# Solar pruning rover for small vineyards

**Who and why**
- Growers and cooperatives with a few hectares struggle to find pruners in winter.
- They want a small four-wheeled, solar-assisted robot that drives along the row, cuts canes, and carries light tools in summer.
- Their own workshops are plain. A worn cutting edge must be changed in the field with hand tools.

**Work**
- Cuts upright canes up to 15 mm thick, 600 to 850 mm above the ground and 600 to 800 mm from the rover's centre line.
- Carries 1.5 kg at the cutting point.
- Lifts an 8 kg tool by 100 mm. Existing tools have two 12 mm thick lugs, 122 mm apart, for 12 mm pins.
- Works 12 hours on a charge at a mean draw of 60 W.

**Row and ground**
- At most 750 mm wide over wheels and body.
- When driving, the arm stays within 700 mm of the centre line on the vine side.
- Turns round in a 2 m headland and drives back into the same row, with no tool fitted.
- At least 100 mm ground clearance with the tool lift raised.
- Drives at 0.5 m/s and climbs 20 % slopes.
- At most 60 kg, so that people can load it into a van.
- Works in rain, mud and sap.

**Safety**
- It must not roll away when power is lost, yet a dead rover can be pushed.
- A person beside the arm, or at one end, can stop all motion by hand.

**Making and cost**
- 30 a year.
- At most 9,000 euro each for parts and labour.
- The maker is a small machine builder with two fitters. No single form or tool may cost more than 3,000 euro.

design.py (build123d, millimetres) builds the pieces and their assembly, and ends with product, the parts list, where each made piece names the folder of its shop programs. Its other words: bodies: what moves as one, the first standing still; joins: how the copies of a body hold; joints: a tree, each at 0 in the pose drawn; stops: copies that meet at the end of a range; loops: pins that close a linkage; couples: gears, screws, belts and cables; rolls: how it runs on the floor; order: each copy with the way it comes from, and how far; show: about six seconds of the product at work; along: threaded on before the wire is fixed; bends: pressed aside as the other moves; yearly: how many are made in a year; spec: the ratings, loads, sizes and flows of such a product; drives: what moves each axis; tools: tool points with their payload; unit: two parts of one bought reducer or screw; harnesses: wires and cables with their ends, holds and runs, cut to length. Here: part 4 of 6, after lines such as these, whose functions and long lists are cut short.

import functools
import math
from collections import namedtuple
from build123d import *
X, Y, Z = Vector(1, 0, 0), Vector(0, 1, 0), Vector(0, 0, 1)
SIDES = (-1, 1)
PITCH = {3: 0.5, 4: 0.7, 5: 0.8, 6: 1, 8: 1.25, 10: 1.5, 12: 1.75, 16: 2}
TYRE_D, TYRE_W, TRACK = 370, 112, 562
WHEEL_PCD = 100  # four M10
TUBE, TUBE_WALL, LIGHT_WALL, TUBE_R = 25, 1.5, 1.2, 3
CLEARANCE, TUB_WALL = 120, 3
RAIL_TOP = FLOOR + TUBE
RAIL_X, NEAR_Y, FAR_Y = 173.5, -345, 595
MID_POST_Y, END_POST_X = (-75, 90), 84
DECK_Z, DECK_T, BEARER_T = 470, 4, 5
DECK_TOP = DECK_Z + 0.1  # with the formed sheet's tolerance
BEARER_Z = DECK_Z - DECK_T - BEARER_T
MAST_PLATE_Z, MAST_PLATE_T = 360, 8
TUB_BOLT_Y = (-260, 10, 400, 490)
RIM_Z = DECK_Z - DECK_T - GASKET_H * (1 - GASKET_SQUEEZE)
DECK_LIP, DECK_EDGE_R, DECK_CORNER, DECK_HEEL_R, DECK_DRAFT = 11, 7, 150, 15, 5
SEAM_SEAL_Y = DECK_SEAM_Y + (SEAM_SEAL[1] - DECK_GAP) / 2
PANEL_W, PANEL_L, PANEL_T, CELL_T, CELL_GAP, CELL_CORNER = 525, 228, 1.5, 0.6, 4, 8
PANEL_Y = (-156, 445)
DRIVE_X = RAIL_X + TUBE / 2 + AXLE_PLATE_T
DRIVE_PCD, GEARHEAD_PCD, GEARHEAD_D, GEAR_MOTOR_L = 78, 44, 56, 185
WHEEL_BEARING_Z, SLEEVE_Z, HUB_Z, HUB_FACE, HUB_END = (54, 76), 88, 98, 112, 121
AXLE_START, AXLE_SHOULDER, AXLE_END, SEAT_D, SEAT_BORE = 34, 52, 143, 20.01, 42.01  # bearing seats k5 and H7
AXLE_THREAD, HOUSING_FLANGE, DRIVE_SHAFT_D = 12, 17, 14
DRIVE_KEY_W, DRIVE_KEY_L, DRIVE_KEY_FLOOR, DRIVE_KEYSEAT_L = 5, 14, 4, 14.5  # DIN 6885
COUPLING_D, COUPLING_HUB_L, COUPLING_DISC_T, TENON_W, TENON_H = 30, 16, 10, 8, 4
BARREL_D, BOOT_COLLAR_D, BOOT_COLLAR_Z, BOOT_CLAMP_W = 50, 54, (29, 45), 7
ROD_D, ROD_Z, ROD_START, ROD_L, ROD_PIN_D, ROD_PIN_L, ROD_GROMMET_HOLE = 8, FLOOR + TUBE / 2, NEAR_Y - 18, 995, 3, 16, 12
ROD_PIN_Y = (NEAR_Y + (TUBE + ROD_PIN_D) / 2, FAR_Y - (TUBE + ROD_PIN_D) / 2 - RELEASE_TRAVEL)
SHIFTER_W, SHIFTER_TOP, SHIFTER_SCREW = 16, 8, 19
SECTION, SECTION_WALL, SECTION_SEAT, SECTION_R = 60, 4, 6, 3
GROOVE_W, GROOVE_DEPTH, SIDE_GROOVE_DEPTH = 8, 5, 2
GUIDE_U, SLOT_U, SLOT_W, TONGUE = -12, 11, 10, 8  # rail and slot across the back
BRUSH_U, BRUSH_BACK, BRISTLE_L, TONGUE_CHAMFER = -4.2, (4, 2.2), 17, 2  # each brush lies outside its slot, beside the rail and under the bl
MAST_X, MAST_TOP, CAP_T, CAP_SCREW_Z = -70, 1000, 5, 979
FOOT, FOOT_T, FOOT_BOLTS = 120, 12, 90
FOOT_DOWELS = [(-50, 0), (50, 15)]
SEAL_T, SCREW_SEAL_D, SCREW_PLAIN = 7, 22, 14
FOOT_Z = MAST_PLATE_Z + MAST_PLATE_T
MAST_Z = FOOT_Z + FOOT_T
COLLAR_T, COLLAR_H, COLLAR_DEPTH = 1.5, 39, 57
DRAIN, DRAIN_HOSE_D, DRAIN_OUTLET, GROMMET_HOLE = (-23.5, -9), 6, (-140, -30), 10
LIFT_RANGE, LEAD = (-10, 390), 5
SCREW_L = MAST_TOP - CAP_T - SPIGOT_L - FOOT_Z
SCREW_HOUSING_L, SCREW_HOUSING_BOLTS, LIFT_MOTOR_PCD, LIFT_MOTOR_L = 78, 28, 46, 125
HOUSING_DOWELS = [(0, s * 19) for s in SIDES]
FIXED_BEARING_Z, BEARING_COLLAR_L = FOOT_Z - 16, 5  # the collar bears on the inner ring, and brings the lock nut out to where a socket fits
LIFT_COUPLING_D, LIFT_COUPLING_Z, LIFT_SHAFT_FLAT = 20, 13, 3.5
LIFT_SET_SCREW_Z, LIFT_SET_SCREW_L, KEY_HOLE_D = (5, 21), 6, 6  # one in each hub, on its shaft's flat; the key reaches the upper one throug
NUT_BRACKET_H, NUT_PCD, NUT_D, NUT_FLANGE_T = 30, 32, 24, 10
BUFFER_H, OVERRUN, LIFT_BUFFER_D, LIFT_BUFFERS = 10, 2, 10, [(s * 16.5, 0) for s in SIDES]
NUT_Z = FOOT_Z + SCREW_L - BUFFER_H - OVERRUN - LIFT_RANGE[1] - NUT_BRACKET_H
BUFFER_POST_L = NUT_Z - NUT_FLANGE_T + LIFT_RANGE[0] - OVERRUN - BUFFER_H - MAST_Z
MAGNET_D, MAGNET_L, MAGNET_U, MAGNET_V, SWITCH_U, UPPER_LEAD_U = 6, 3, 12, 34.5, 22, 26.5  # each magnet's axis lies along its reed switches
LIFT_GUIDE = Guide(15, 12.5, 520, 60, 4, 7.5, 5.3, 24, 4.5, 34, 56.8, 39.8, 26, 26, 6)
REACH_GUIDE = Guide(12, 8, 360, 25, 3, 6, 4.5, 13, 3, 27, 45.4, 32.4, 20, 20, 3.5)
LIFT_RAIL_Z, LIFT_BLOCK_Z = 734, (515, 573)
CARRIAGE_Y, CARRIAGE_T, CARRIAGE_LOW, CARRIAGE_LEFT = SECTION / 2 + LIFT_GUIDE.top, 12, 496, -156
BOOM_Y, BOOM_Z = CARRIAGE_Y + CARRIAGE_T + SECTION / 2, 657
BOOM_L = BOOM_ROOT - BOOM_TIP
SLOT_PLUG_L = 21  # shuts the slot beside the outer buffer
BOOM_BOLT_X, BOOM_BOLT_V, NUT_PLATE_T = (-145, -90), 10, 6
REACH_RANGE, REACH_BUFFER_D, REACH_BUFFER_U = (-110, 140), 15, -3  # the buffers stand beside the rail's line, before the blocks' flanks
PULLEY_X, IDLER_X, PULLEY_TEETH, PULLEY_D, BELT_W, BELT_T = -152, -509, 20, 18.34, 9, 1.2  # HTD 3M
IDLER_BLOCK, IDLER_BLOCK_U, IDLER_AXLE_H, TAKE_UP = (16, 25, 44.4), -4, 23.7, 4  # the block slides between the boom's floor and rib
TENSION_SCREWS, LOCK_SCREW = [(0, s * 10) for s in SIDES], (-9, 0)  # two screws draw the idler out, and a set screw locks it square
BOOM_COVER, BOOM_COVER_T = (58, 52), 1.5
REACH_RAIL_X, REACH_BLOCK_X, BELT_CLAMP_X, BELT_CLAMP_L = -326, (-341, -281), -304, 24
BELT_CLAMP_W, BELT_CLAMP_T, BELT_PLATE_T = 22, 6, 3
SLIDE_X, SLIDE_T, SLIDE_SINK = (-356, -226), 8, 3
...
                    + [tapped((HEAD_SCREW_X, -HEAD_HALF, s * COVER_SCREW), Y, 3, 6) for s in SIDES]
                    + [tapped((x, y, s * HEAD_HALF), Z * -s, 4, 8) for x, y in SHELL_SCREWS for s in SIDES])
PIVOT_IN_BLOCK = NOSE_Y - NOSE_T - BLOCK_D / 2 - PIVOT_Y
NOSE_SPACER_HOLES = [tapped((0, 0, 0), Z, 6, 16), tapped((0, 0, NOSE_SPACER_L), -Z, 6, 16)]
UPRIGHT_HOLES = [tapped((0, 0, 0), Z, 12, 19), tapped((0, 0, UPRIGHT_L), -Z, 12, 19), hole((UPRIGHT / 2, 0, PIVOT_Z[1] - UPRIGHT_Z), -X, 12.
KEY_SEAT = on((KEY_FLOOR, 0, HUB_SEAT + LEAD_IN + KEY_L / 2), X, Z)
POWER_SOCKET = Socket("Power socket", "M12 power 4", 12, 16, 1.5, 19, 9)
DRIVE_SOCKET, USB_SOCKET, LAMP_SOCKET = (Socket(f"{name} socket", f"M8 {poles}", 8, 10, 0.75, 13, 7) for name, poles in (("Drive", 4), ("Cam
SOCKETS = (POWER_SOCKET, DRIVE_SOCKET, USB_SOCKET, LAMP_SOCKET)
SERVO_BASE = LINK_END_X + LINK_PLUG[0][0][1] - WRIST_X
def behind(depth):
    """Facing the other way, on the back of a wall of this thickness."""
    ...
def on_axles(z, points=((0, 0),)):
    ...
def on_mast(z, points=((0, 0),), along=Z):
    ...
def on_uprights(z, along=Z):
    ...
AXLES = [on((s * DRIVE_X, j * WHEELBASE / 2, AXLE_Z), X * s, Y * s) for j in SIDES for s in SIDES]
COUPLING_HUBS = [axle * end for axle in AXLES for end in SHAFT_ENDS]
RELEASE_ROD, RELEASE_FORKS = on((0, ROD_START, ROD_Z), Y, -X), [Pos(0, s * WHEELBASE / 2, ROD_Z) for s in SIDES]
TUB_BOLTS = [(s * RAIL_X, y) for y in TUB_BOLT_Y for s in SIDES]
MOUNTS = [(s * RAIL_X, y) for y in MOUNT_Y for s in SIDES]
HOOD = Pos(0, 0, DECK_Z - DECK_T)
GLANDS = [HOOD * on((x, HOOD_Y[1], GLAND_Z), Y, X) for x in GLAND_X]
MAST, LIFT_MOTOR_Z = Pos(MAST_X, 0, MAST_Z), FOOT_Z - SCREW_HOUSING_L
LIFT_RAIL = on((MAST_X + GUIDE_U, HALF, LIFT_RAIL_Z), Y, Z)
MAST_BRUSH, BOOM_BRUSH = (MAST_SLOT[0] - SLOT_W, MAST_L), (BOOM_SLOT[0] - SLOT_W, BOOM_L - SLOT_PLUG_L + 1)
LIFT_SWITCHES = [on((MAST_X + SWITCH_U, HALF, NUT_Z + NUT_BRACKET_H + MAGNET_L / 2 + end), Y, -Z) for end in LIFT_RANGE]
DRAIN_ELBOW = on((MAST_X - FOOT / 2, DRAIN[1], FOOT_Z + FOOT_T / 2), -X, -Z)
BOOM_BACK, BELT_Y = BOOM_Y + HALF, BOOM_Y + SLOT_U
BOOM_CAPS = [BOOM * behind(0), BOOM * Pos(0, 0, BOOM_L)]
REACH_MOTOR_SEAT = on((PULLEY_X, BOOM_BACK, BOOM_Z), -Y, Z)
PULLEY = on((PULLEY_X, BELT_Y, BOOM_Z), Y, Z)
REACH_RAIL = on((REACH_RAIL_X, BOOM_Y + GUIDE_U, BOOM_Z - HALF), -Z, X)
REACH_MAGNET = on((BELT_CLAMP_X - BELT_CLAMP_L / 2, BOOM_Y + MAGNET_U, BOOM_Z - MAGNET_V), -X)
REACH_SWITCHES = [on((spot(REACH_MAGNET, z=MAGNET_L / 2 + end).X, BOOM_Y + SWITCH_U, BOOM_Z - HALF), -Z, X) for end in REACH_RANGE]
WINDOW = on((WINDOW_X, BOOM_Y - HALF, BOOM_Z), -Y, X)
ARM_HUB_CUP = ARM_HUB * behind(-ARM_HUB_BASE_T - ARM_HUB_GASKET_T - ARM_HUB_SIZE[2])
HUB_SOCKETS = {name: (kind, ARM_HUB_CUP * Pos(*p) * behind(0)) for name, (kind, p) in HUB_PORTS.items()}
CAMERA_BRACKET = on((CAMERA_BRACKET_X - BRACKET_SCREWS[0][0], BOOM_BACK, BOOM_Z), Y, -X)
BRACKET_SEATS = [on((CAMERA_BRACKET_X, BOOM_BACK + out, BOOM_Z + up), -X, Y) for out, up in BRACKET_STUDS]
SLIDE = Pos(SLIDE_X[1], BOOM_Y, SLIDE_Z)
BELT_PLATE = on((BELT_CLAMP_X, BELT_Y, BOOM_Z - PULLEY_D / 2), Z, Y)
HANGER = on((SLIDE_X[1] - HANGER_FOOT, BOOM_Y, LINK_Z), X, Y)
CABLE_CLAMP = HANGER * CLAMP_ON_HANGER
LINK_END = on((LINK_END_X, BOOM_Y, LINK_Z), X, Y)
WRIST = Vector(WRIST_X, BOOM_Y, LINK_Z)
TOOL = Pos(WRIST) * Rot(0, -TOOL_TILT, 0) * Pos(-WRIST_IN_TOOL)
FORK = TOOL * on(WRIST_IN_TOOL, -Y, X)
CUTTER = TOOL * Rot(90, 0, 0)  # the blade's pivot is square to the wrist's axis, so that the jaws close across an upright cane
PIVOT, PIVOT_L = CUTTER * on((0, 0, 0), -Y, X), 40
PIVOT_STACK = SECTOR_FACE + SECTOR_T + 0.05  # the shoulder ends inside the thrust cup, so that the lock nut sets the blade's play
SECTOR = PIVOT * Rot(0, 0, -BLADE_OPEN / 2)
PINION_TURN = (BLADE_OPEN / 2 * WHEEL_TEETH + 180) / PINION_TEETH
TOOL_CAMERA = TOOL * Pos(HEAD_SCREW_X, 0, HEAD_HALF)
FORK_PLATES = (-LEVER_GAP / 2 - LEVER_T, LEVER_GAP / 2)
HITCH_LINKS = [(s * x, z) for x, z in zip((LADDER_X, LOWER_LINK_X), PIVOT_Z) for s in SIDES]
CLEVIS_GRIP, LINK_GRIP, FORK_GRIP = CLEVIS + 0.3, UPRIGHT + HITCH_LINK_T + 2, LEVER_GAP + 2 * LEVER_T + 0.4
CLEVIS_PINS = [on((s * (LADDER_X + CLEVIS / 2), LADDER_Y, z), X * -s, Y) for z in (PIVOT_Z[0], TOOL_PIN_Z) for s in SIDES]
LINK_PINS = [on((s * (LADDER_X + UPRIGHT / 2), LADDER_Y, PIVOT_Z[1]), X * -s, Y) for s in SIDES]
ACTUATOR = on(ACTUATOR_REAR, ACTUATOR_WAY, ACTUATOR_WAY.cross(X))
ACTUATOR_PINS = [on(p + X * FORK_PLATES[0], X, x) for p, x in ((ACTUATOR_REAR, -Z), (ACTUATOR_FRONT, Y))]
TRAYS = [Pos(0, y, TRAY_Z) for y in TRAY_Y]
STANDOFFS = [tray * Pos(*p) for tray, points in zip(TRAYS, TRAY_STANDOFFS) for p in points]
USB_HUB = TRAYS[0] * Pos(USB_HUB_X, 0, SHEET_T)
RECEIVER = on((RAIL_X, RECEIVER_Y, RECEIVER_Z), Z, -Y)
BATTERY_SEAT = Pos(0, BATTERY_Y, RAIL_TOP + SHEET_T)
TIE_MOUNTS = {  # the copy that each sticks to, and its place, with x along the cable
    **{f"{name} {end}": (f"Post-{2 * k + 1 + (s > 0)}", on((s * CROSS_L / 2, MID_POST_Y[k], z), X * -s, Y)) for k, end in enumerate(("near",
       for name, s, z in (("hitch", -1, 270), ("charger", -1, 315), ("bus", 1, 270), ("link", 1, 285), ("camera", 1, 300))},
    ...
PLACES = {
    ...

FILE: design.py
    "Short bearer": [on((0, y, BEARER_Z), Z, X * s) for s, y in zip(SIDES, (NEAR_Y, FAR_Y))],
    "Rim tab": RIM_TABS,
    "Receiver arm": [on((RAIL_X, MID_POST_Y[1] + TUBE / 2, RECEIVER_Z - RECEIVER_ARM / 2), Y, X)],
    "Actuator lug": [on(ACTUATOR_REAR + X * x, X, Y) for x in FORK_PLATES],
    "Tub": [Pos()],
    "Tub washer": [on((*p, CLEARANCE), -Z) for p in TUB_BOLTS],
    "Tub bolt": [on((*p, CLEARANCE - 2), -Z) for p in TUB_BOLTS],
    "Tub nut": [Pos(x, y, RAIL_TOP + SHEET_T * (y in TUB_BOLT_Y[2:])) for x, y in TUB_BOLTS],
    "Rim washer": RIM_SCREWS,
    "Rim screw": [p * Pos(0, 0, 2) for p in RIM_SCREWS],
    "Near deck": DECKS[:1],
    "Far deck": DECKS[1:],
    "Near gasket": [Pos()],
    "Far gasket": [Pos()],
    "Seam seal": [Pos(0, SEAM_SEAL_Y, RIM_Z - 0.5)],
    "Deck screw seal": [Pos(*p, DECK_Z - DECK_T) for p in DECK_SCREWS],
    "Deck washer": [Pos(*p, DECK_TOP) for p in DECK_SCREWS],
    "Deck screw": [Pos(*p, DECK_TOP + 1.2) for p in DECK_SCREWS[:4]],
    "Deck knob": [Pos(*p, DECK_TOP + 1.2) for p in DECK_SCREWS[4:]],  # the far deck comes off by hand, for the battery
    "Solar panel": [Pos(0, y, DECK_TOP) for y in PANEL_Y],
    "Solar cells": [Pos(0, y, DECK_TOP + PANEL_T) for y in PANEL_Y],
    "Solar charger": [on((CHARGER_X, y, DECK_Z - DECK_T), -Z, X) for y in PANEL_Y],
    "Cable hood": [HOOD],
    "Hood seal": [HOOD],
    "Mast apron": [Pos()],
    "Mast collar": [on((MAST_X, -HALF - COLLAR_T, DECK_Z + APRON_T + COLLAR_H / 2), Y, X)],
    "Groove plug": on_mast(DECK_Z - DECK_LIP, [(0, (GROOVE_DEPTH + 1) / 2 - HALF)]),
    "Hood screw seal": [HOOD * Pos(x, MID_POST_Y[1]) for x in HOOD_SCREW_X],
    "Hood screw": [Pos(x, MID_POST_Y[1], DECK_Z) for x in HOOD_SCREW_X],
    "Cable gland": GLANDS[:1],
    "Supply gland": GLANDS[1:],
    "Gland nut": [p * behind(HOOD_WALL) for p in GLANDS],
    # Wheel drives
    "Wheel gear motor": AXLES,
    "Wheel motor shaft": AXLES,
    "Motor flange": AXLES,
    "Gearhead screw, thread lock": on_axles(8, bolt_circle(GEARHEAD_PCD)),
    "Wheel coupling": COUPLING_HUBS,
    "Coupling disc": AXLES,
    "Coupling key": [p * on((DRIVE_KEY_FLOOR, 0, DRIVE_KEYSEAT_L / 2), X, Z) for p in COUPLING_HUBS],

    "Coupling set screw, thread lock": [p * on((COUPLING_D / 2, 0, COUPLING_HUB_L / 2), X) for p in COUPLING_HUBS],
    "Bearing housing": AXLES,
    "Bearing spacer": AXLES,
    "Race spacer": AXLES,
    "Stub axle": AXLES,
    "Wheel bearing inner": [p * Pos(0, 0, z) for p in AXLES for z in WHEEL_BEARING_Z],
    "Wheel bearing outer": [p * Pos(0, 0, z) for p in AXLES for z in WHEEL_BEARING_Z],
    "Shaft seal": on_axles(SLEEVE_Z + 0.8),
    "Seal sleeve": AXLES,
    "Drive bolt": on_axles(HOUSING_FLANGE, bolt_circle(DRIVE_PCD)),
    "Axle boot": AXLE_OPENINGS,
    "Boot clamp": on_axles(BOOT_COLLAR_Z[1] - BOOT_CLAMP_W - 1.5),
    "Hub key": [p * KEY_SEAT for p in AXLES],
    "Wheel hub": AXLES,
    "Hub washer": on_axles(HUB_END),
    "Hub nut": on_axles(HUB_END + 6),
    "Tyre": on_axles(TRACK / 2 - DRIVE_X),
    "Rim": on_axles(TRACK / 2 - DRIVE_X),
    "Wheel bolt, thread lock": on_axles(HUB_FACE + 3, bolt_circle(WHEEL_PCD)),
    "Brake lever": AXLES,
    "Release rod": [RELEASE_ROD],
    "Release fork": RELEASE_FORKS,
    "Release fork screw": [p * Pos(0, SHIFTER_SCREW, SHIFTER_TOP) for p in RELEASE_FORKS],
    "Rod stop pin": [Pos(0, y, ROD_Z - ROD_PIN_L / 2) for y in ROD_PIN_Y],
    "Rod grommet": [ROD_OPENING * behind(0)],
    "Release knob": [RELEASE_ROD * Pos(0, 0, ROD_L)],
    # Mast and lift
    "Mast": [MAST],
    "Mast foot": on_mast(FOOT_Z),
    "Screw seal": on_mast(MAST_Z - SEAL_T),
    "Foot dowel": on_mast(MAST_PLATE_Z, FOOT_DOWELS),
    "Foot bolt": on_mast(MAST_Z, grid(FOOT_BOLTS, FOOT_BOLTS)),
    "Mast screw, thread lock": on_mast(FOOT_Z + 0.05, PORTS, -Z),
    "Screw housing": on_mast(LIFT_MOTOR_Z),
    "Housing screw": on_mast(MAST_Z, grid(SCREW_HOUSING_BOLTS, SCREW_HOUSING_BOLTS)),
    "Housing dowel": on_mast(FOOT_Z - 6, HOUSING_DOWELS),
    "Drain elbow": [DRAIN_ELBOW],
    "Drain grommet": [Pos(*DRAIN_OUTLET, CLEARANCE)],
    "Fixed bearing inner": on_mast(FIXED_BEARING_Z),
    "Fixed bearing outer": on_mast(FIXED_BEARING_Z),
    "Bearing collar": on_mast(FIXED_BEARING_Z - BEARING_COLLAR_L),
    "Bearing lock nut, thread lock": on_mast(FIXED_BEARING_Z - BEARING_COLLAR_L, along=-Z),
    "Ball screw": on_mast(FOOT_Z),
    "Ball nut": on_mast(NUT_Z),
    "Nut bracket": on_mast(NUT_Z),
    "Ball nut screw": on_mast(NUT_Z - NUT_FLANGE_T, bolt_circle(NUT_PCD), -Z),
    "Lift coupling": on_mast(LIFT_MOTOR_Z + LIFT_COUPLING_Z),
    "Lift set screw, thread lock": [on((MAST_X + LIFT_SHAFT_FLAT + LIFT_SET_SCREW_L, 0, LIFT_MOTOR_Z + LIFT_COUPLING_Z + z), X) for z in LIFT_SET_SCREW_Z],
    "Lift motor": on_mast(LIFT_MOTOR_Z),
    "Lift motor shaft": on_mast(LIFT_MOTOR_Z),
    "Lift motor screw": on_mast(LIFT_MOTOR_Z - 5, bolt_circle(LIFT_MOTOR_PCD), -Z),
    "Top bearing inner": on_mast(FOOT_Z + SCREW_L),
    "Top bearing outer": on_mast(FOOT_Z + SCREW_L),
    "Mast cap": on_mast(MAST_TOP - CAP_T),
    "Mast cap screw": on_mast(MAST_TOP, PORTS),
    "Spigot washer": [on((MAST_X, -HALF, CAP_SCREW_Z), -Y)],
    "Spigot screw": [on((MAST_X, -HALF - 3, CAP_SCREW_Z), -Y)],
    "Lift rail": [LIFT_RAIL],
    "Lift rail screw": [LIFT_RAIL * Pos(x, 0, LIFT_GUIDE.high - LIFT_GUIDE.sink) for x in rail_holes(LIFT_GUIDE)],
    "Lift block": [LIFT_RAIL * Pos(z - LIFT_RAIL_Z, 0) for z in LIFT_BLOCK_Z],
    "Lift buffer": on_mast(MAST_Z + BUFFER_POST_L, LIFT_BUFFERS) + on_mast(FOOT_Z + SCREW_L, LIFT_BUFFERS, -Z),
    "Buffer post": on_mast(MAST_Z, LIFT_BUFFERS),
    "Lift limit switch": LIFT_SWITCHES,
    "Lift magnet": on_mast(NUT_Z + NUT_BRACKET_H, [(MAGNET_U, MAGNET_V)]),
    "Mast brush": [MAST],
    # Carriage and boom
    "Carriage plate": [on((MAST_X, CARRIAGE_Y + CARRIAGE_T, BOOM_Z), -Y, X)],
    "Lift block screw": [on((x, CARRIAGE_Y + CARRIAGE_T, z), Y) for x, z in LIFT_BLOCK_SCREWS],
    "Tongue screw": [on((x, CARRIAGE_Y + CARRIAGE_T, z), Y) for x, z in TONGUE_SCREWS],
    "Boom": [BOOM],
    "Nut plate": [on((sum(BOOM_BOLT_X) / 2, BOOM_Y - HALF + SECTION_WALL, BOOM_Z), Y, X)],
    "Boom bolt": [on((x, CARRIAGE_Y, z), -Y) for x, z in BOOM_BOLTS],
    "Boom cap": BOOM_CAPS,
    "Boom cap screw": [cap * Pos(*p, CAP_T) for cap in BOOM_CAPS for p in PORTS],
    "Boom cover": [WINDOW],
    "Boom cover screw": [WINDOW * Pos(*p, BOOM_COVER_T) for p in BOOM_COVER_SCREWS],
    "Reach motor": [REACH_MOTOR_SEAT],
    "Reach motor shaft": [REACH_MOTOR_SEAT],
    "Reach motor screw, thread lock": [REACH_MOTOR_SEAT * Pos(*p) * behind(4) for p in REACH_MOTOR_SCREWS],
    "Drive pulley": [PULLEY],
    "Pulley set screw, thread lock": [PULLEY * on((6.5, 0, 10), X)],
    "Idler pulley": [on((IDLER_X, BELT_Y, BOOM_Z), Y, Z)],
    "Idler axle": [on((IDLER_X, BELT_Y + 9, BOOM_Z), Y)],
    "Idler block": [on((IDLER_BLOCK_X, BOOM_Y + IDLER_BLOCK_U, BOOM_Z - IDLER_AXLE_H), Z, Y)],
    "Tension screw": [BOOM_CAPS[1] * Pos(*p, CAP_T) for p in TENSION_SCREWS],
    "Tension lock screw": [BOOM_CAPS[1] * Pos(*LOCK_SCREW, 12 - TAKE_UP)],
    "Reach belt": [on(((PULLEY_X + IDLER_X) / 2, BELT_Y, BOOM_Z), Y, X)],
    "Reach rail": [REACH_RAIL],
    "Reach rail screw": [REACH_RAIL * Pos(x, 0, REACH_GUIDE.high - REACH_GUIDE.sink) for x in rail_holes(REACH_GUIDE)],
    "Reach buffer": [on((x, BOOM_Y + REACH_BUFFER_U, BOOM_Z - HALF), -Z) for x in REACH_BUFFER_X],
    "Reach limit switch": REACH_SWITCHES,
    "Boom brush": [BOOM],
    "Slot plug": [BOOM * Pos(SLOT_U, HALF - SECTION_SEAT / 2, BOOM_L - SLOT_PLUG_L)],
    "Arm hub": [ARM_HUB_CUP],
    "Arm hub base": [ARM_HUB],
    "Arm hub gasket": [ARM_HUB * Pos(0, 0, ARM_HUB_BASE_T)],
    "Arm hub screw": [ARM_HUB * Pos(*p, ARM_HUB_BASE_T) for p in ARM_HUB_SCREWS],
    "Arm hub corner screw": [ARM_HUB_CUP * Pos(*p) * behind(0) for p in ARM_HUB_CORNERS],
    "Arm board": [ARM_HUB_CUP * Pos(0, 0, ARM_HUB_WALL + SOCKET_BODY_L)],
    **{kind.name: [place for own, place in HUB_SOCKETS.values() if own == kind] for kind in SOCKETS},
    "Power socket nut": [place for kind, place in HUB_SOCKETS.values() if kind == POWER_SOCKET],
    "Small socket nut": [place for kind, place in HUB_SOCKETS.values() if kind != POWER_SOCKET],
    "Camera bracket": [CAMERA_BRACKET],
    "Bracket screw": [CAMERA_BRACKET * Pos(0, v, BRACKET_T) for x, v in BRACKET_SCREWS],
    "Boom stereo camera": BRACKET_SEATS[:1],
    "Work lamp": BRACKET_SEATS[1:],
    "Bracket nut": [p * behind(BRACKET_T) for p in BRACKET_SEATS],
    # Slide and lower link
    "Reach block": [REACH_RAIL * Pos(x - REACH_RAIL_X, 0) for x in REACH_BLOCK_X],
    "Slide plate": [SLIDE],
    "Reach block screw": [SLIDE * Pos(*p) * behind(-SLIDE_SINK) for p in REACH_BLOCK_SCREWS],
    "Belt clamp": [BOOM * Pos(SLOT_U, 0, along_boom(BELT_CLAMP_X) - BELT_CLAMP_L / 2)],
    "Belt clamp screw": [SLIDE * Pos(*p) * behind(0) for p in BELT_CLAMP_SCREWS],
    "Belt plate": [BELT_PLATE],
    "Belt plate screw": [BELT_PLATE * Pos(*p, BELT_PLATE_T) for p in BELT_PLATE_SCREWS],
    "Reach magnet": [REACH_MAGNET],
    "Link hanger": [HANGER],
    "Hanger screw, thread lock": [SLIDE * Pos(*p, SLIDE_T - 0.2) for p in HANGER_SCREWS],
    "Hanger dowel": [SLIDE * Pos(*p, -6.5) for p in HANGER_DOWELS],
    "Link clamp screw": [HANGER * on((*PINCH_SCREW, HANGER_T / 2), -Y)],
    "Link clocking screw": [HANGER * on((HANGER_W / 2, 0, CLOCK_SCREW_AT), X)],
    "Cable clamp": [CABLE_CLAMP],
    "Cable clamp screw": [CABLE_CLAMP * Pos(0, s * CABLE_CLAMP_SCREW, CABLE_CLAMP_T) for s in SIDES],
    "Lower link": [LINK_END],
    "Link end cap": [HANGER * Pos(0, 0, HANGER_T)],
    "Link plug": [LINK_END],
    "Plug screw": [LINK_END * on((0, s * LINK_D / 2, PLUG_SCREW_AT), Y * s) for s in SIDES],
    "Servo screw": [LINK_END * Pos(*p, 20) for p in grid(SERVO_SCREWS, SERVO_SCREWS)],
    "Wrist servo": [on(WRIST, -Y, X)],
    # Fork and shears
    "Wrist output": [FORK],
    "Fork cheek": [FORK * Pos(0, 0, z) for z in (FORK_HALF, -FORK_HALF - CHEEK_T)],
    "Horn screw, thread lock": [FORK * on((*p, s * (FORK_HALF + CHEEK_T)), Z * s) for s in SIDES for p in bolt_circle(HORN_PCD)],
    "Tool clamp": [TOOL * on((JAW_X - JAW_L / 2, 0, 0), X, Y * s) for s in SIDES],
    "Tool clamp screw": [FORK * Pos(*p, FORK_HALF + CHEEK_T) for p in CHEEK_BOLTS],
    "Tool clamp nut": [FORK * Pos(*p) * behind(FORK_HALF + CHEEK_T) for p in CHEEK_BOLTS],
    "Near shell": [TOOL],
    "Far shell": [TOOL],
    "Shell screw": [TOOL * on((x, s * (HEAD_HALF + SHELL_BOSS_T), z), Y * s) for s in SIDES for x, z in SHELL_SCREWS],
    "Shear motor": [TOOL],
    "Shear motor shaft": [CUTTER * on((HEAD_FACE, 0, 0), -X, -Y) * Rot(0, 0, -PINION_TURN)],
    "Shear head": [CUTTER],
    "Shear motor screw, thread lock": [TOOL * on((HEAD_FACE + SHEAR_FLANGE_T, *p), X) for p in SHEAR_MOTOR_SCREWS],
    "Bevel pinion": [CUTTER * on((0, 0, 0), X, -Y) * Rot(0, 0, PINION_TURN)],
    "Pinion bearing": [TOOL * on((HEAD_BLOCK + k * PINION_BEARING_L, 0, 0), X) for k in range(2)],
    "Bevel sector": [SECTOR],
    "Hook": [PIVOT * Pos(0, 0, -HOOK_SEAT)],
    "Hook screw, thread lock": [PIVOT * Pos(DRIVE_PIN_R, 0, HOOK_T - HOOK_SEAT - 0.2)],
    "Blade": [PIVOT * Pos(0, 0, HOOK_T - HOOK_SEAT) * Rot(0, 0, -BLADE_OPEN)],
    "Blade pin": [SECTOR * Pos(DRIVE_PIN_R, 0, HOOK_T - HOOK_SEAT + 0.3)],
    "Pivot bush": [PIVOT * Pos(0, 0, HOOK_T - HOOK_SEAT + 0.8)],
    "Blade stop pin": [PIVOT * Pos(p.X, p.Y, -HEAD_CHEEK_TOP) for p in BLADE_STOPS],
    "Pivot screw": [PIVOT * behind(HEAD_CHEEK_TOP)],
    "Thrust bearing": [PIVOT * Pos(0, 0, PIVOT_STACK)],
    "Thrust seal": [PIVOT * Pos(0, 0, PIVOT_STACK + 0.63)],
    "Thrust cup": [PIVOT * Pos(0, 0, PIVOT_STACK + THRUST_T)],
    "Pivot washer": [PIVOT * Pos(0, 0, PIVOT_STACK + THRUST_T + THRUST_CUP_T)],
    "Pivot nut": [PIVOT * Pos(0, 0, PIVOT_STACK + THRUST_T + THRUST_CUP_T + 1.6)],
    "Pivot cover": [TOOL],
    "Pivot cover screw": [TOOL * on((HEAD_SCREW_X, s * COVER_SCREW, -HEAD_HALF - COVER_PAD_T), -Z) for s in SIDES],
    "Tool stereo camera": [TOOL_CAMERA],
    "Tool camera screw": [TOOL_CAMERA * Pos(0, s * TOOL_CAMERA_SCREW, TOOL_CAMERA_FOOT[2]) for s in SIDES],
    # Hitch
    "Nose spacer": [on((x, NOSE_Y, z), Y) for x, z in NOSE_BOLTS],
    "Spacer seal": [on(tub_wall(-Y, x, z).position + Y * 7.5, -Y) for x, z in NOSE_BOLTS],
    "Spacer screw": [on((x, NEAR_Y + TUBE / 2, z), Y) for x, z in NOSE_BOLTS],
    "Nose plate": [on((0, NOSE_Y, 0), -Y, X)],
    "Pivot block": [Pos(s * END_POST_X, PIVOT_Y + PIVOT_IN_BLOCK, z - BLOCK_L / 2) for z in PIVOT_Z for s in SIDES],
    "Pivot block screw": [on((x, NOSE_Y - NOSE_T - BLOCK_D, z), -Y) for x, z in NOSE_BOLTS],
    "Shaft bush": [on((s * (END_POST_X - BLOCK_W / 2), PIVOT_Y, z), X * -s) for z in PIVOT_Z for s in SIDES],
    "Hitch shaft": [on((0, PIVOT_Y, z), X) for z in PIVOT_Z],
    "Hitch link": [on((x - HITCH_LINK_T / 2, PIVOT_Y, z), X, -Y) for x, z in HITCH_LINKS],
    "Hitch lever": [on((x, PIVOT_Y, PIVOT_Z[0]), X, -Z) * Rot(0, 0, -LEVER_LEAN) for x in FORK_PLATES],
    "Link bush": [on((x + math.copysign(HITCH_LINK_T / 2, x), LADDER_Y, z), X * x) for x, z in HITCH_LINKS],
    "Ladder upright": [Pos(s * LADDER_X, LADDER_Y, UPRIGHT_Z) for s in SIDES],
    "Ladder rung": [on((-RUNG_L / 2, LADDER_Y, z), X) for z in RUNG_Z],
    "Ladder crossbar": [on((-RUNG_L / 2, LADDER_Y, UPRIGHT_Z + UPRIGHT / 2), X, Z)],
    "Top stud": on_uprights(UPRIGHT_Z + UPRIGHT_L + 24),
    "Prong": on_uprights(UPRIGHT_Z + 16 - 85, -Z),
    "Stud nut": on_uprights(UPRIGHT_Z + UPRIGHT_L) + on_uprights(UPRIGHT_Z, -Z) + on_uprights(PRONG_Z + 6, -Z),
    "Top clevis": on_uprights(PIVOT_Z[0] - CLEVIS_REACH),
    "Tool clevis": on_uprights(PRONG_Z, -Z),
    "Clevis pin": CLEVIS_PINS,
    "Link pin": LINK_PINS,
    "Hitch pin clip": [p * Pos(0, 0, CLEVIS_GRIP) for p in CLEVIS_PINS] + [p * Pos(0, 0, LINK_GRIP) for p in LINK_PINS],
    "Hitch actuator": [ACTUATOR],
    "Actuator rod": [on(ACTUATOR_FRONT, ACTUATOR_WAY, way(ACTUATOR, X))],
    "Actuator seal": [ACTUATOR * Pos(0, 0, 116)],
    "Actuator pin": ACTUATOR_PINS,
    "Actuator pin clip": [p * Pos(0, 0, FORK_GRIP) for p in ACTUATOR_PINS],
    # Electrics
    "Rubber mount": [Pos(*p, RAIL_TOP) for p in MOUNTS],
    "Mount screw": [on((*p, RAIL_TOP - TUBE_WALL), -Z) for p in MOUNTS],
    "Tray screw": [Pos(*p, TRAY_Z + SHEET_T) for p in MOUNTS],
    "Computer tray": [TRAYS[0] * Rot(0, 0, 90)],
    "Power tray": [TRAYS[1] * Rot(0, 0, 90)],
    "Standoff": STANDOFFS,
    "Board screw": [p * Pos(0, 0, STANDOFF_L + BOARD_T) for p in STANDOFFS],
    "Control board": [TRAYS[1] * Pos(0, 0, STANDOFF_L)],
    "Drive board": [TRAYS[0] * Pos(DRIVE_BOARD_X, 0, STANDOFF_L) * Rot(0, 0, 180), TRAYS[1] * Pos(DRIVE_BOARD_X, 0, STANDOFF_L), TRAYS[1] * Pos(-DRIVE_BOARD_X, 0, STANDOFF_L) * Rot(0, 0, 180)],
    "Tray nut": [TRAYS[0] * Pos(*p) * behind(0) for p in TRAY_NUTS],
    "Tablet": [TRAYS[0] * Pos(TABLET_X, 0, SHEET_T)],
    "Tablet clamp": [TRAYS[0] * on((TABLET_X + s * TABLET[0] / 2, 0, SHEET_T), Z, X * s) for s in SIDES],
    "Camera hub": [USB_HUB],
    "Computer screw": [TRAYS[0] * Pos(*p, SHEET_T + 4) for p in TRAY_NUTS],
    "Satellite receiver": [RECEIVER],
    "Battery tray": [Pos(0, BATTERY_Y, RAIL_TOP) * Rot(0, 0, 90)],
    "Battery": [BATTERY_SEAT],
    "Battery strap": [BATTERY_SEAT * Pos(0, 0, STRAP_H)],
    "Battery pad": [BATTERY_SEAT * Pos(0, 0, STRAP_H - PAD_T)],
    "Strap nut": [on((s * STRAP_SCREW_X, BATTERY_Y, RAIL_TOP), -Z) for s in SIDES],
    "Strap knob": [BATTERY_SEAT * Pos(s * STRAP_SCREW_X, 0, SHEET_T) for s in SIDES],
    "Tie mount": [place for host, place in TIE_MOUNTS.values()],
    "End camera": END_CAMERAS,
    "End camera lens": [p * Pos(0, -2, 50) for p in END_CAMERAS],
    "End camera nut": [p * behind(TUB_WALL) for p in END_CAMERAS],
    "Emergency stop body": STOP_BUTTONS,
    "Emergency stop head": [p * Pos(0, 0, 11) for p in STOP_BUTTONS],
    "Isolator": [ISOLATOR],
    "Isolator knob": [ISOLATOR * Pos(0, 0, 6)],
    "Charging socket": [CHARGE_SOCKET],
    "Panel nut": [STOP_BUTTONS[0] * behind(DECK_TOP - DECK_Z + DECK_T)] + [p * behind(TUB_WALL) for p in (STOP_BUTTONS[1], ISOLATOR, CHARGE_SOCKET)],
}


def copies(name, piece):
    return [place * piece for place in PLACES[name]]


# ---------------------------------------------------------------- what is made and what is bought
STEEL, ALUMINIUM, SHEET, EXTRUSION = "mild steel S235", "aluminium 6061-T6", "aluminium 5052-H32", "aluminium 6063-T6"
BLACK_COAT, ANODISED, BLACK_ANODISED, ARM_FINISH = "black paint", "anodised aluminium", "#222224 anodised aluminium", "#96948f anodised aluminium"
WHEEL = "knobby pneumatic wheel 370 x 112 on a 6 inch steel rim, 4 x 100"
WHEEL_MOTOR = "two-stage planetary gear motor 56 mm, 24 V 100 W, 100:1, 30 rpm, 25 N m, with push-pull encoder, suppressor and spring-applied brake 0.3 N m with latching hand release"
LIFT_MOTOR = "dc servo motor 24 V 60 W, 3000 rpm, 0.19 N m, with push-pull encoder, suppressor and spring-applied brake 0.3 N m"
REACH_MOTOR = "brushless servo gear motor 24 V 40 W, planetary 10:1, 1 N m, with encoder, spring-applied brake 0.05 N m and CAN drive, IP65"
WRIST_SERVO = "sealed servo actuator 24 V, 200:1, 5 N m, with absolute encoder, two output bearings and CAN drive"
SHEAR_MOTOR = "flanged brushless gear motor 32 mm, 24 V 150 W, planetary 144:1, 5 N m, 13 for a cut, with Hall encoder and CAN drive, IP65"
BEVEL_SET = "matched bevel gear pair, module 2, face 15, profile shift 0.4, pinion of 10 teeth with a ground shank and sector of 50, case-hardened, greased"
BALL_SCREW = "ball screw and nut 12 x 5, thread 582 long, ends machined, thin chrome plated, with lubricating wipers"
FIXED_BEARING = "matched pair of angular contact ball bearings 7000 DB, 10 x 26 x 16"
LIFT_GUIDE_NAME = f"stainless low profile rail 15 with two carriages, 24 high, {LIFT_GUIDE.length} long"
REACH_GUIDE_NAME = f"profile rail miniature 12 with two carriages, long, {REACH_GUIDE.length} long"
ACTUATOR_NAME = "electric linear actuator 24 V, 2000 N, 6 mm/s, stroke 50, self-locking, with end switches and potentiometer"
SOLAR_PANEL = "thin solar panel 11 V 22 W, twenty half cells in series, laminated in polymer, 525 x 228"
CLEVIS_NAME = "clevis DIN 71752 G 12 x 24, M12"
END_CAMERA = "sealed USB camera with infrared light and an M8 socket in its stud, 20 x 26 x 54"
STOP_BUTTON = "one-piece emergency stop button 22 mm, 40 mm head, twist release, 2 NC 3 A, M12 socket, IP67"
ISOLATOR_NAME = "battery isolator switch 22 mm, 48 V 50 A"


def made(folder, material, finish, holes=(), threads=()):
    planned = [t for h in holes if h.tap for t in female(h.tap, [h.at], h.along * h.thread)] + list(threads)
    return {"folder": folder, "material": material, "finish": finish, **({"threads": planned} if planned else {})}


def standard(name):
    return {"bought": name}


def bought(name, material, finish, grams, threads=()):
    return {"bought": name, "material": material, "finish": finish, "grams": grams, **({"threads": threads} if threads else {})}


def male(d, pitch, start, end):
    return [{"male": True, "d": d, "pitch": pitch, "from": [0, 0, start], "to": [0, 0, end]}]


def female(d, mouths, run, pitch=None):
    return [{"male": False, "d": d, "pitch": pitch or PITCH[d], "from": Vector(p), "to": Vector(p) + run} for p in mouths]


def lock_nut(d, flats, high, pitch=1.5):
    return bought(f"hex lock nut M{d}x{pitch}, {flats} across flats, {high} high", "stainless steel", "steel", round(d / 5), female(d, [(0, 0, 0)], Z * high, pitch))


def block_threads(guide):
    return female(guide.screw, [(*p, guide.top) for p in grid(guide.holes_x, guide.holes_y)], -Z * guide.deep)


def brush(span):
    return {**bought(f"self-adhesive nylon brush strip, flat back 4 x 2.2, bristles {BRISTLE_L}, {span[1] - span[0]} long", "PA6", "black plastic", 7), "flexible": True}


def buffer(d):
    return bought(f"rubber stop buffer {d} x {BUFFER_H}, one M4 stud", "rubber", "black rubber", round(d / 4), male(4, 0.7, 0, -6))


def cable_gland(d):
    return bought(f"domed nylon cable gland M16x1.5 for a {d} mm cable, IP68", "PA6", "black plastic", 6, male(16, 1.5, 0, -8))


BUSH = bought("flanged plain bush 12 x 14 x 9, flange 20, plastic", "acetal (POM)", "dark grey plastic", 1)
SWITCH = bought("sealed magnetic reed limit switch 22 x 5 x 4, with lead", "PA6", "black plastic", 3)

PIECES = {
    # Frame, tub and decks
    "Frame rail": made("frame_rail", STEEL, BLACK_COAT),
    "Cross tube": made("cross_tube", STEEL, BLACK_COAT),
    "Tie tube": made("tie_tube", STEEL, BLACK_COAT),
    "Post": made("post", STEEL, BLACK_COAT),
    "Hitch post": made("hitch_post", STEEL, BLACK_COAT),
    "Crush sleeve": made("crush_sleeve", STEEL, BLACK_COAT),
    "Hitch stay": made("hitch_stay", STEEL, BLACK_COAT),
    "Axle plate": made("axle_plate", STEEL, BLACK_COAT, AXLE_PLATE_HOLES),
    "Mast plate": made("mast_plate", STEEL, BLACK_COAT, MAST_PLATE_HOLES),
    "Long bearer": made("long_bearer", STEEL, BLACK_COAT, LONG_BEARER_HOLES),
    "Short bearer": made("short_bearer", STEEL, BLACK_COAT, SHORT_BEARER_HOLES),
    "Rim tab": made("rim_tab", STEEL, BLACK_COAT, RIM_TAB_HOLES),
    "Receiver arm": made("receiver_arm", STEEL, BLACK_COAT),
    "Actuator lug": made("actuator_lug", STEEL, BLACK_COAT),
    "Tub": made("tub", "HDPE", "#242426 plastic"),
    "Tub washer": bought("wide washer ISO 7094 M6, 24 x 2", "stainless steel", "steel", 6),
    "Tub bolt": standard("ISO7380 M6x40"),
    "Tub nut": standard("ISO7040 M6"),
    "Rim washer": bought("sealing washer M5, 16 x 2, stainless with a bonded EPDM face, black", "stainless steel", "blackened steel", 1.6),
    "Rim screw": {**standard("ISO7380 M5x10"), "finish": "blackened steel"},
    "Near deck": made("near_deck", "ASA", "white plastic"),
    "Far deck": made("far_deck", "ASA", "white plastic"),
    "Near gasket": bought("self-adhesive soft EPDM foam strip 8 x 10, 3 kPa at 25%, 1.2 m", "foam", "black rubber", 14),
    "Far gasket": bought("self-adhesive soft EPDM foam strip 8 x 10, 3 kPa at 25%, 1.8 m", "foam", "black rubber", 21),
    "Seam seal": bought("self-adhesive EPDM foam strip 6 x 3, 0.6 m", "foam", "black rubber", 2),
    "Deck screw seal": bought("EPDM rubber sleeve 8.4 x 4.8 x 4", "rubber", "black rubber", 0.2),
    "Deck washer": bought("large nylon washer DIN 9021 M5", "PA6", "white plastic", 0.2),
    "Deck screw": {**standard("ISO7380 M5x12"), "finish": "white paint"},
    "Deck knob": bought("knurled knob 20 with M5 x 12 stud, nylon patch", "PA6", "white plastic", 6, male(5, 0.8, 0, -12)),
    "Solar panel": bought(SOLAR_PANEL, "PET", "white plastic", 220),
    "Solar cells": bought(SOLAR_PANEL, "silicon", "#28345e plastic", 100),

    "Solar charger": bought("potted MPPT boost solar charge controller, 5 to 18 V in, 29.2 V 1 A out", "aluminium", "black paint", 70),
    "Cable hood": made("cable_hood", "PA12", "#333336 plastic"),
    "Hood seal": bought("self-adhesive EPDM foam strip 4 x 2, 0.5 m", "foam", "black rubber", 1),
    "Mast apron": made("mast_apron", "rubber", "black rubber"),
    "Mast collar": made("mast_collar", SHEET, "#b0aca4 anodised aluminium"),
    "Groove plug": bought("self-adhesive EPDM foam strip 8 x 4, 11 long", "foam", "grey rubber", 0.1),
    "Hood screw seal": bought("EPDM rubber sleeve 6.7 x 4.8 x 4", "rubber", "black rubber", 0.1),
    "Hood screw": standard("ISO7380 M5x10"),
    "Cable gland": cable_gland(CABLE_D),
    "Supply gland": cable_gland(SUPPLY_CABLE_D),
    "Gland nut": lock_nut(16, 19, 2.8),
    # Wheel drives
    "Wheel gear motor": bought(WHEEL_MOTOR, "steel", "grey zinc steel", 1950, female(5, [(*p, 0) for p in bolt_circle(GEARHEAD_PCD)], -Z * 10)),
    "Wheel motor shaft": bought(WHEEL_MOTOR, "steel", "steel", 40),
    "Motor flange": made("motor_flange", ALUMINIUM, ANODISED),
    "Gearhead screw, thread lock": standard("ISO10642 M5x16"),
    "Wheel coupling": bought("steel hub of an Oldham coupling 30, bore 14 with keyway, 30 N m, 60 peak", "steel C45", "blackened steel", 71,
                             female(4, [(COUPLING_D / 2, 0, COUPLING_HUB_L / 2)], -X * 5.7)),
    "Coupling disc": bought("bronze disc of an Oldham coupling 30, 30 N m, 60 peak", "phosphor bronze", "bronze", 45),
    "Coupling key": bought("square-ended parallel key DIN6885 B 5 x 5 x 14, steel C45", "steel C45", "steel", 2.7),
    "Coupling set screw, thread lock": standard("ISO4026 M4x6"),
    "Bearing housing": made("bearing_housing", ALUMINIUM, ANODISED),
    "Bearing spacer": made("bearing_spacer", ALUMINIUM, "aluminium"),
    "Race spacer": made("race_spacer", ALUMINIUM, "aluminium"),
    "Stub axle": made("stub_axle", "alloy steel 42CrMo4", "zinc steel", threads=male(AXLE_THREAD, PITCH[AXLE_THREAD], HUB_END + 2, AXLE_END)),
    "Wheel bearing inner": standard("BEARING 6004"),
    "Wheel bearing outer": standard("BEARING 6004"),
    "Shaft seal": bought("rotary shaft seal 28 x 38 x 7, type A, nbr", "rubber", "black rubber", 9),
    "Seal sleeve": made("seal_sleeve", "stainless steel 303", "steel"),
    "Drive bolt": standard("ISO4762 M8x25"),
    "Axle boot": bought("convoluted EPDM rubber bulkhead boot for a 108 mm hole in a 3 mm panel, collar 50", "rubber", "black rubber", 42),
    "Boot clamp": bought("stainless stepless hose clamp 56 x 7", "stainless steel", "steel", 7),
    "Hub key": bought("square-ended parallel key DIN6885 B 6 x 6 x 20, steel C45", "steel C45", "steel", 5.6),
    "Wheel hub": made("wheel_hub", ALUMINIUM, ANODISED, HUB_HOLES),
    "Hub washer": bought("heavy washer DIN 7349 M12, 30 x 6", "steel", "zinc steel", 27),
    "Hub nut": standard("ISO7040 M12"),
    "Tyre": bought(WHEEL, "rubber", "#4a4844 rubber", 1750),
    "Rim": bought(WHEEL, "steel", "light grey paint", 750),
    "Wheel bolt, thread lock": standard("ISO4017 M10x20"),
    "Brake lever": bought(WHEEL_MOTOR, "steel", "zinc steel", 15),
    "Release rod": made("release_rod", ALUMINIUM, ANODISED, RELEASE_ROD_HOLES),
    "Release fork": made("release_fork", "PA12", "black plastic"),
    "Release fork screw": standard("ISO4762 M3x12"),
    "Rod stop pin": standard("ISO2338 3x16"),
    "Rod grommet": bought("EPDM rubber grommet for a 12 mm hole, 12 x 8, 3 mm panel", "rubber", "black rubber", 1),
    "Release knob": bought("mushroom pull knob 25 with M5 x 10 stud", "PA6", "yellow plastic", 8, male(5, 0.8, 0, -10)),
    # Mast and lift
    "Mast": made("mast", EXTRUSION, ARM_FINISH, MAST_HOLES),
    "Mast foot": made("mast_foot", ALUMINIUM, ANODISED, MAST_FOOT_HOLES),
    "Screw seal": bought("rotary shaft seal 12 x 22 x 7, type A, nbr", "rubber", "black rubber", 4),
    "Foot dowel": standard("ISO2338 6x16"),
    "Foot bolt": standard("ISO4762 M8x20"),
    "Mast screw, thread lock": standard("ISO10642 M6x25"),
    "Screw housing": made("screw_housing", ALUMINIUM, ANODISED, SCREW_HOUSING_HOLES),
    "Housing screw": standard("ISO4762 M4x20"),
    "Housing dowel": standard("ISO2338 4x16"),
    "Drain elbow": bought("push-in elbow M6, 6 mm tube, swivelling, 10 bar", "PBT", "black plastic", 8, male(6, 1, 0, -5)),
    "Drain grommet": bought("EPDM rubber grommet for a 10 mm hole, 10 x 6, 3 mm panel", "rubber", "black rubber", 1),
    "Fixed bearing inner": bought(FIXED_BEARING, "bearing steel", "steel", 12),
    "Fixed bearing outer": bought(FIXED_BEARING, "bearing steel", "steel", 28),
    "Bearing collar": made("bearing_collar", "stainless steel 303", "steel"),
    "Bearing lock nut, thread lock": standard("ISO4035 M10x1"),
    "Ball screw": bought(BALL_SCREW, "bearing steel", "bright steel", 500, male(12, LEAD, SCREW_PLAIN, SCREW_L) + male(10, 1, -34, -16)),
    "Ball nut": bought(BALL_SCREW, "bearing steel", "grey steel", 137, female(12, [(0, 0, -10)], Z * 40, LEAD)),
    "Nut bracket": made("nut_bracket", ALUMINIUM, ANODISED, NUT_BRACKET_HOLES),
    "Ball nut screw": standard("ISO4762 M4x20"),
    "Lift coupling": bought("jaw coupling 20 x 26, D-bores 8, 3 N m", "aluminium", "aluminium", 18,
                            female(3, [(LIFT_COUPLING_D / 2, 0, z) for z in LIFT_SET_SCREW_Z], -X * (LIFT_COUPLING_D / 2 - LIFT_SHAFT_FLAT))),
    "Lift set screw, thread lock": standard(f"ISO4026 M3x{LIFT_SET_SCREW_L}"),
    "Lift motor": bought(LIFT_MOTOR, "steel", "black paint", 620),
    "Lift motor shaft": bought(LIFT_MOTOR, "steel", "steel", 14),
    "Lift motor screw": standard("ISO4762 M4x12"),
    "Top bearing inner": standard("BEARING 608"),
    "Top bearing outer": standard("BEARING 608"),
    "Mast cap": made("mast_cap", ALUMINIUM, ARM_FINISH, MAST_CAP_HOLES),
    "Mast cap screw": standard("ISO7380 M6x16"),
    "Spigot washer": bought("heavy washer DIN 7349 M6, 17 x 3, black", "stainless steel", "blackened steel", 5),
    "Spigot screw": standard("ISO7380 M6x20"),
    "Lift rail": bought(LIFT_GUIDE_NAME, "stainless steel", "ground steel", 640),
    "Lift rail screw": standard("ISO4762 M4x16"),
    "Lift block": bought(LIFT_GUIDE_NAME, "stainless steel", "ground steel", 150, block_threads(LIFT_GUIDE)),
    "Lift buffer": buffer(LIFT_BUFFER_D),
    "Buffer post": bought(f"hexagon standoff M4 x {BUFFER_POST_L}, 10 across flats, male and female", "aluminium", "aluminium", 28,
                          male(4, 0.7, 0, -6) + female(4, [(0, 0, BUFFER_POST_L)], -Z * 8)),
    "Lift limit switch": SWITCH,
    "Lift magnet": standard("MAGNET 6x3"),
    "Mast brush": brush(MAST_BRUSH),
    # Carriage and boom
    "Carriage plate": made("carriage_plate", ALUMINIUM, ARM_FINISH),
    "Lift block screw": standard("ISO4762 M4x16"),
    "Tongue screw": standard("ISO4762 M4x20"),
    "Boom": made("boom", EXTRUSION, ARM_FINISH, BOOM_HOLES),
    "Nut plate": made("nut_plate", STEEL, "zinc steel", NUT_PLATE_HOLES),
    "Boom bolt": standard("ISO4762 M6x25"),
    "Boom cap": made("boom_cap", ALUMINIUM, ARM_FINISH, BOOM_CAP_HOLES),
    "Boom cap screw": standard("ISO7380 M6x16"),
    "Boom cover": made("boom_cover", SHEET, ARM_FINISH),
    "Boom cover screw": standard("ISO7380 M3x6"),
    "Reach motor": bought(REACH_MOTOR, "steel", "black paint", 540),
    "Reach motor shaft": bought(REACH_MOTOR, "steel", "steel", 8),
    "Reach motor screw, thread lock": standard("ISO4762 M4x8"),
    "Drive pulley": bought("flanged timing pulley with long hub, HTD 3M, 20 teeth for a 9 mm belt, bore 6", "aluminium", "aluminium", 11, female(3, [(7, 0, 10)], -X * 4)),
    "Pulley set screw, thread lock": standard("ISO4026 M3x4"),
    "Idler pulley": bought("idler pulley HTD 3M, 20 teeth, 9 mm belt, on two ball bearings, bore 6", "aluminium", "aluminium", 14),
    "Idler axle": bought("ground shoulder screw 6 x 16 with M5 thread, 12.9", "steel", "blackened steel", 7, male(5, 0.8, -16, -25.5)),
    "Idler block": made("idler_block", ALUMINIUM, "aluminium", IDLER_BLOCK_HOLES),
    "Tension screw": standard("ISO7380 M4x20"),
    "Tension lock screw": standard("ISO4026 M4x12"),
    "Reach belt": {**bought("timing belt HTD 3M, 3 mm pitch, 9 wide, 774 long", "rubber", "black rubber", 17), "flexible": True},
    "Reach rail": bought(REACH_GUIDE_NAME, "stainless steel", "ground steel", 230),
    "Reach rail screw": standard("ISO4762 M3x8"),
    "Reach buffer": buffer(REACH_BUFFER_D),
    "Reach limit switch": SWITCH,
    "Boom brush": brush(BOOM_BRUSH),
    "Slot plug": bought(f"self-adhesive EPDM foam strip 10 x 6, {SLOT_PLUG_L} long", "foam", "black rubber", 0.2),
    "Arm hub": made("arm_hub", ALUMINIUM, BLACK_ANODISED),
    "Arm hub base": made("arm_hub_base", ALUMINIUM, BLACK_ANODISED, ARM_HUB_BASE_HOLES),
    "Arm hub gasket": made("arm_hub_gasket", "rubber", "black rubber"),
    "Arm hub screw": standard("ISO7380 M4x8"),
    "Arm hub corner screw": standard("ISO4762 M3x30"),
    "Arm board": made("arm_board", "FR4", "green plastic"),
    **{kind.name: bought(f"rear-mounted panel socket {kind.plug} poles with solder pins, IP67", "brass", "nickel-plated steel", 18 if kind == POWER_SOCKET else 6,
                         male(kind.thread, kind.pitch, 0, kind.high)) for kind in SOCKETS},
    "Power socket nut": lock_nut(POWER_SOCKET.thread, POWER_SOCKET.flats, 2.8),
    "Small socket nut": lock_nut(USB_SOCKET.thread, USB_SOCKET.flats, 2.8, USB_SOCKET.pitch),
    "Camera bracket": made("camera_bracket", SHEET, BLACK_COAT),
    "Bracket screw": standard("ISO7380 M4x8"),
    "Boom stereo camera": bought("sealed USB stereo camera, two infrared-sensitive cameras 70 apart", "aluminium", "black paint", 80, male(12, 1.5, 0, -9)),
    "Work lamp": bought("sealed LED work lamp 24 V 3 W, 25 mm", "aluminium", "black paint", 30, male(12, 1.5, 0, -9)),
    "Bracket nut": lock_nut(12, 15, 2.8),
    # Slide and lower link
    "Reach block": bought(REACH_GUIDE_NAME, "stainless steel", "ground steel", 54, block_threads(REACH_GUIDE)),
    "Slide plate": made("slide_plate", "aluminium 7075-T6", ARM_FINISH),
    "Reach block screw": standard("ISO4762 M3x8"),
    "Belt clamp": made("belt_clamp", ALUMINIUM, ANODISED, BELT_CLAMP_HOLES),
    "Belt clamp screw": standard("ISO4762 M4x16"),
    "Belt plate": made("belt_plate", ALUMINIUM, "aluminium"),
    "Belt plate screw": standard("ISO4762 M3x10"),
    "Reach magnet": standard("MAGNET 6x3"),
    "Link hanger": made("link_hanger", ALUMINIUM, BLACK_ANODISED, HANGER_HOLES),
    "Hanger screw, thread lock": standard("ISO10642 M5x18"),
    "Hanger dowel": standard("ISO2338 5x14"),
    "Link clamp screw": standard("ISO4762 M5x25"),
    "Link clocking screw": standard("ISO7380 M4x8"),
    "Cable clamp": made("cable_clamp", "PA12", "black plastic"),
    "Cable clamp screw": standard("ISO7380 M4x16"),
    "Lower link": made("lower_link", ALUMINIUM, "polished aluminium"),
    "Link end cap": bought("ribbed rubber plug for round tube 36 x 2", "rubber", "black rubber", 12),
    "Link plug": made("link_plug", ALUMINIUM, BLACK_ANODISED, LINK_PLUG_HOLES),
    "Plug screw": standard("ISO7380 M4x10"),
    "Servo screw": standard("ISO4762 M4x30"),
    "Wrist servo": bought(WRIST_SERVO, "aluminium", "black paint", 190, female(4, [(SERVO_BASE, *p) for p in grid(SERVO_SCREWS, SERVO_SCREWS)], -X * 8)),
    # Fork and shears
    "Wrist output": bought(WRIST_SERVO, "steel", "steel", 40, [t for s in SIDES for t in female(3, [(*p, s * FORK_HALF) for p in bolt_circle(HORN_PCD)], Z * -3.8 * s)]),
    "Fork cheek": made("fork_cheek", ALUMINIUM, BLACK_ANODISED),
    "Horn screw, thread lock": standard("ISO7380 M3x6"),
    "Tool clamp": made("tool_clamp", ALUMINIUM, BLACK_ANODISED),
    "Tool clamp screw": standard("ISO4762 M4x65"),
    "Tool clamp nut": standard("ISO10511 M4"),
    "Near shell": made("near_shell", "PA12", "black plastic"),
    "Far shell": made("far_shell", "PA12", "black plastic"),
    "Shell screw": standard("ISO7380 M4x10"),
    "Shear motor": bought(SHEAR_MOTOR, "steel", "steel", 350),
    "Shear motor shaft": bought(SHEAR_MOTOR, "steel", "steel", 8),
    "Shear head": made("shear_head", "aluminium 7075-T6", "#8e2434 anodised aluminium", SHEAR_HEAD_HOLES),
    "Shear motor screw, thread lock": standard("ISO4762 M3x10"),
    "Bevel pinion": bought(BEVEL_SET, "case-hardened steel", "blackened steel", 90),
    "Pinion bearing": bought("drawn cup needle bearing HK2012, 20 x 26 x 12", "bearing steel", "bright steel", 14),
    "Bevel sector": bought(BEVEL_SET, "case-hardened steel", "blackened steel", 104),
    "Hook": made("hook", "tool steel O1", "ground steel"),
    "Hook screw, thread lock": standard("ISO10642 M6x16"),
    "Blade": made("blade", "tool steel O1", "ground steel"),
    "Blade pin": bought("hardened dowel pin ISO 8734, 6 m6 x 10", "bearing steel", "ground steel", 2.2),
    "Pivot bush": bought("wrapped composite bush 10 x 12 x 10", "mild steel strip with sintered bronze and PTFE lining", "tin-plated steel", 2.6),
    "Blade stop pin": bought("hardened dowel pin ISO 8734, 8 m6 x 24", "stainless steel 420", "ground steel", 9.3),
    "Pivot screw": bought("shoulder screw 10 x 40, M8, 12.9", "steel", "blackened steel", 38, male(8, 1.25, -PIVOT_L, -PIVOT_L - 13)),
    "Thrust bearing": bought("needle thrust bearing AXK 1024 with two washers, 10 x 24 x 4", "bearing steel", "steel", 9),
    "Thrust seal": bought("O-ring 24 x 1.5, nbr", "rubber", "black rubber", 0.2),
    "Thrust cup": made("thrust_cup", "stainless steel 303", "steel"),
    "Pivot washer": standard("ISO7089 M8"),
    "Pivot nut": standard("ISO7040 M8"),
    "Pivot cover": made("pivot_cover", "PA12", "black plastic"),
    "Pivot cover screw": standard("ISO7380 M3x10"),
    "Tool stereo camera": bought("sealed USB stereo camera, two bullet cameras 36 apart, 100 degree lenses", "aluminium", "grey paint", 60),
    "Tool camera screw": standard("ISO4762 M3x16"),
    # Hitch
    "Nose spacer": made("nose_spacer", ALUMINIUM, BLACK_ANODISED, NOSE_SPACER_HOLES),
    "Spacer seal": bought("EPDM foam sleeve 19 x 15.5 x 12", "foam", "black rubber", 0.2),
    "Spacer screw": standard("ISO4762 M6x35"),
    "Nose plate": made("nose_plate", SHEET, "#303032 paint"),
    "Pivot block": made("pivot_block", ALUMINIUM, BLACK_ANODISED),
    "Pivot block screw": {**standard("ISO4762 M6x45"), "finish": "blackened steel"},
    "Shaft bush": BUSH,
    "Hitch shaft": made("hitch_shaft", "structural steel S355", "dark grey zinc steel"),
    "Hitch link": made("hitch_link", STEEL, "zinc steel"),
    "Hitch lever": made("hitch_lever", STEEL, "dark grey zinc steel"),
    "Link bush": BUSH,
    "Ladder upright": made("ladder_upright", STEEL, "zinc steel", UPRIGHT_HOLES),
    "Ladder rung": made("ladder_rung", STEEL, "zinc steel"),
    "Ladder crossbar": made("ladder_crossbar", STEEL, "zinc steel"),
    "Top stud": standard("ROD M12x40"),
    "Prong": standard("ROD M12x85"),
    "Stud nut": standard("ISO4035 M12"),
    "Top clevis": bought(CLEVIS_NAME, "steel", "zinc steel", 120, female(12, [(0, 0, 0)], Z * CLEVIS)),
    "Tool clevis": bought(CLEVIS_NAME, "steel", "#a3a37c zinc steel", 120, female(12, [(0, 0, 0)], Z * CLEVIS)),
    "Clevis pin": bought("grooved clevis pin 12 x 28", "steel", "zinc steel", 30),
    "Link pin": bought("grooved clevis pin 12 x 34", "steel", "zinc steel", 35),
    "Hitch pin clip": standard("DIN6799 9"),
    "Hitch actuator": bought(ACTUATOR_NAME, "aluminium", "black paint", 700),
    "Actuator rod": bought(ACTUATOR_NAME, "steel", "blackened steel", 150),
    "Actuator seal": bought("conical EPDM rubber boot, 47 outside, 32 inside, 28 long", "rubber", "black rubber", 10),
    "Actuator pin": bought("grooved clevis pin 6 x 33", "steel", "zinc steel", 9),
    "Actuator pin clip": standard("DIN6799 5"),
    # Electrics
    "Rubber mount": bought("rubber buffer mount 15 x 15 M4, two tapped holes", "rubber", "black rubber", 8, female(4, [(0, 0, 0)], Z * 6) + female(4, [(0, 0, MOUNT_H)], -Z * 6)),
    "Mount screw": standard("ISO7380 M4x6"),
    "Tray screw": standard("ISO7380 M4x6"),
    "Computer tray": made("computer_tray", SHEET, "aluminium"),
    "Power tray": made("power_tray", SHEET, "aluminium"),
    "Standoff": standard("STANDOFF M3x8"),
    "Board screw": standard("ISO7380 M3x6"),
    "Control board": made("control_board", "FR4", "green plastic"),
    "Drive board": made("drive_board", "FR4", "green plastic"),
    "Tray nut": standard("CLINCH M4"),
    "Tablet": bought("rugged 7 inch tablet computer with radio, USB-C, 10 W", "PC", "dark grey plastic", 330),
    "Tablet clamp": made("tablet_clamp", "PA12", "black plastic"),
    "Camera hub": bought("powered USB hub, 6 ports and USB-C host port with charging, 24 V 30 W", "aluminium", "black paint", 160),
    "Computer screw": standard("ISO7380 M4x10"),
    "Satellite receiver": bought("GNSS receiver with antenna and gyroscope, USB", "ABS", "black plastic", 60),
    "Battery tray": made("battery_tray", SHEET, "aluminium"),
    "Battery": bought("LiFePO4 battery 25.6 V 36 Ah with protection board, thermistor, 40 A fuse, XT60 socket and two handles", "ABS", "dark grey plastic", 7500),
    "Battery strap": made("battery_strap", SHEET, "aluminium"),
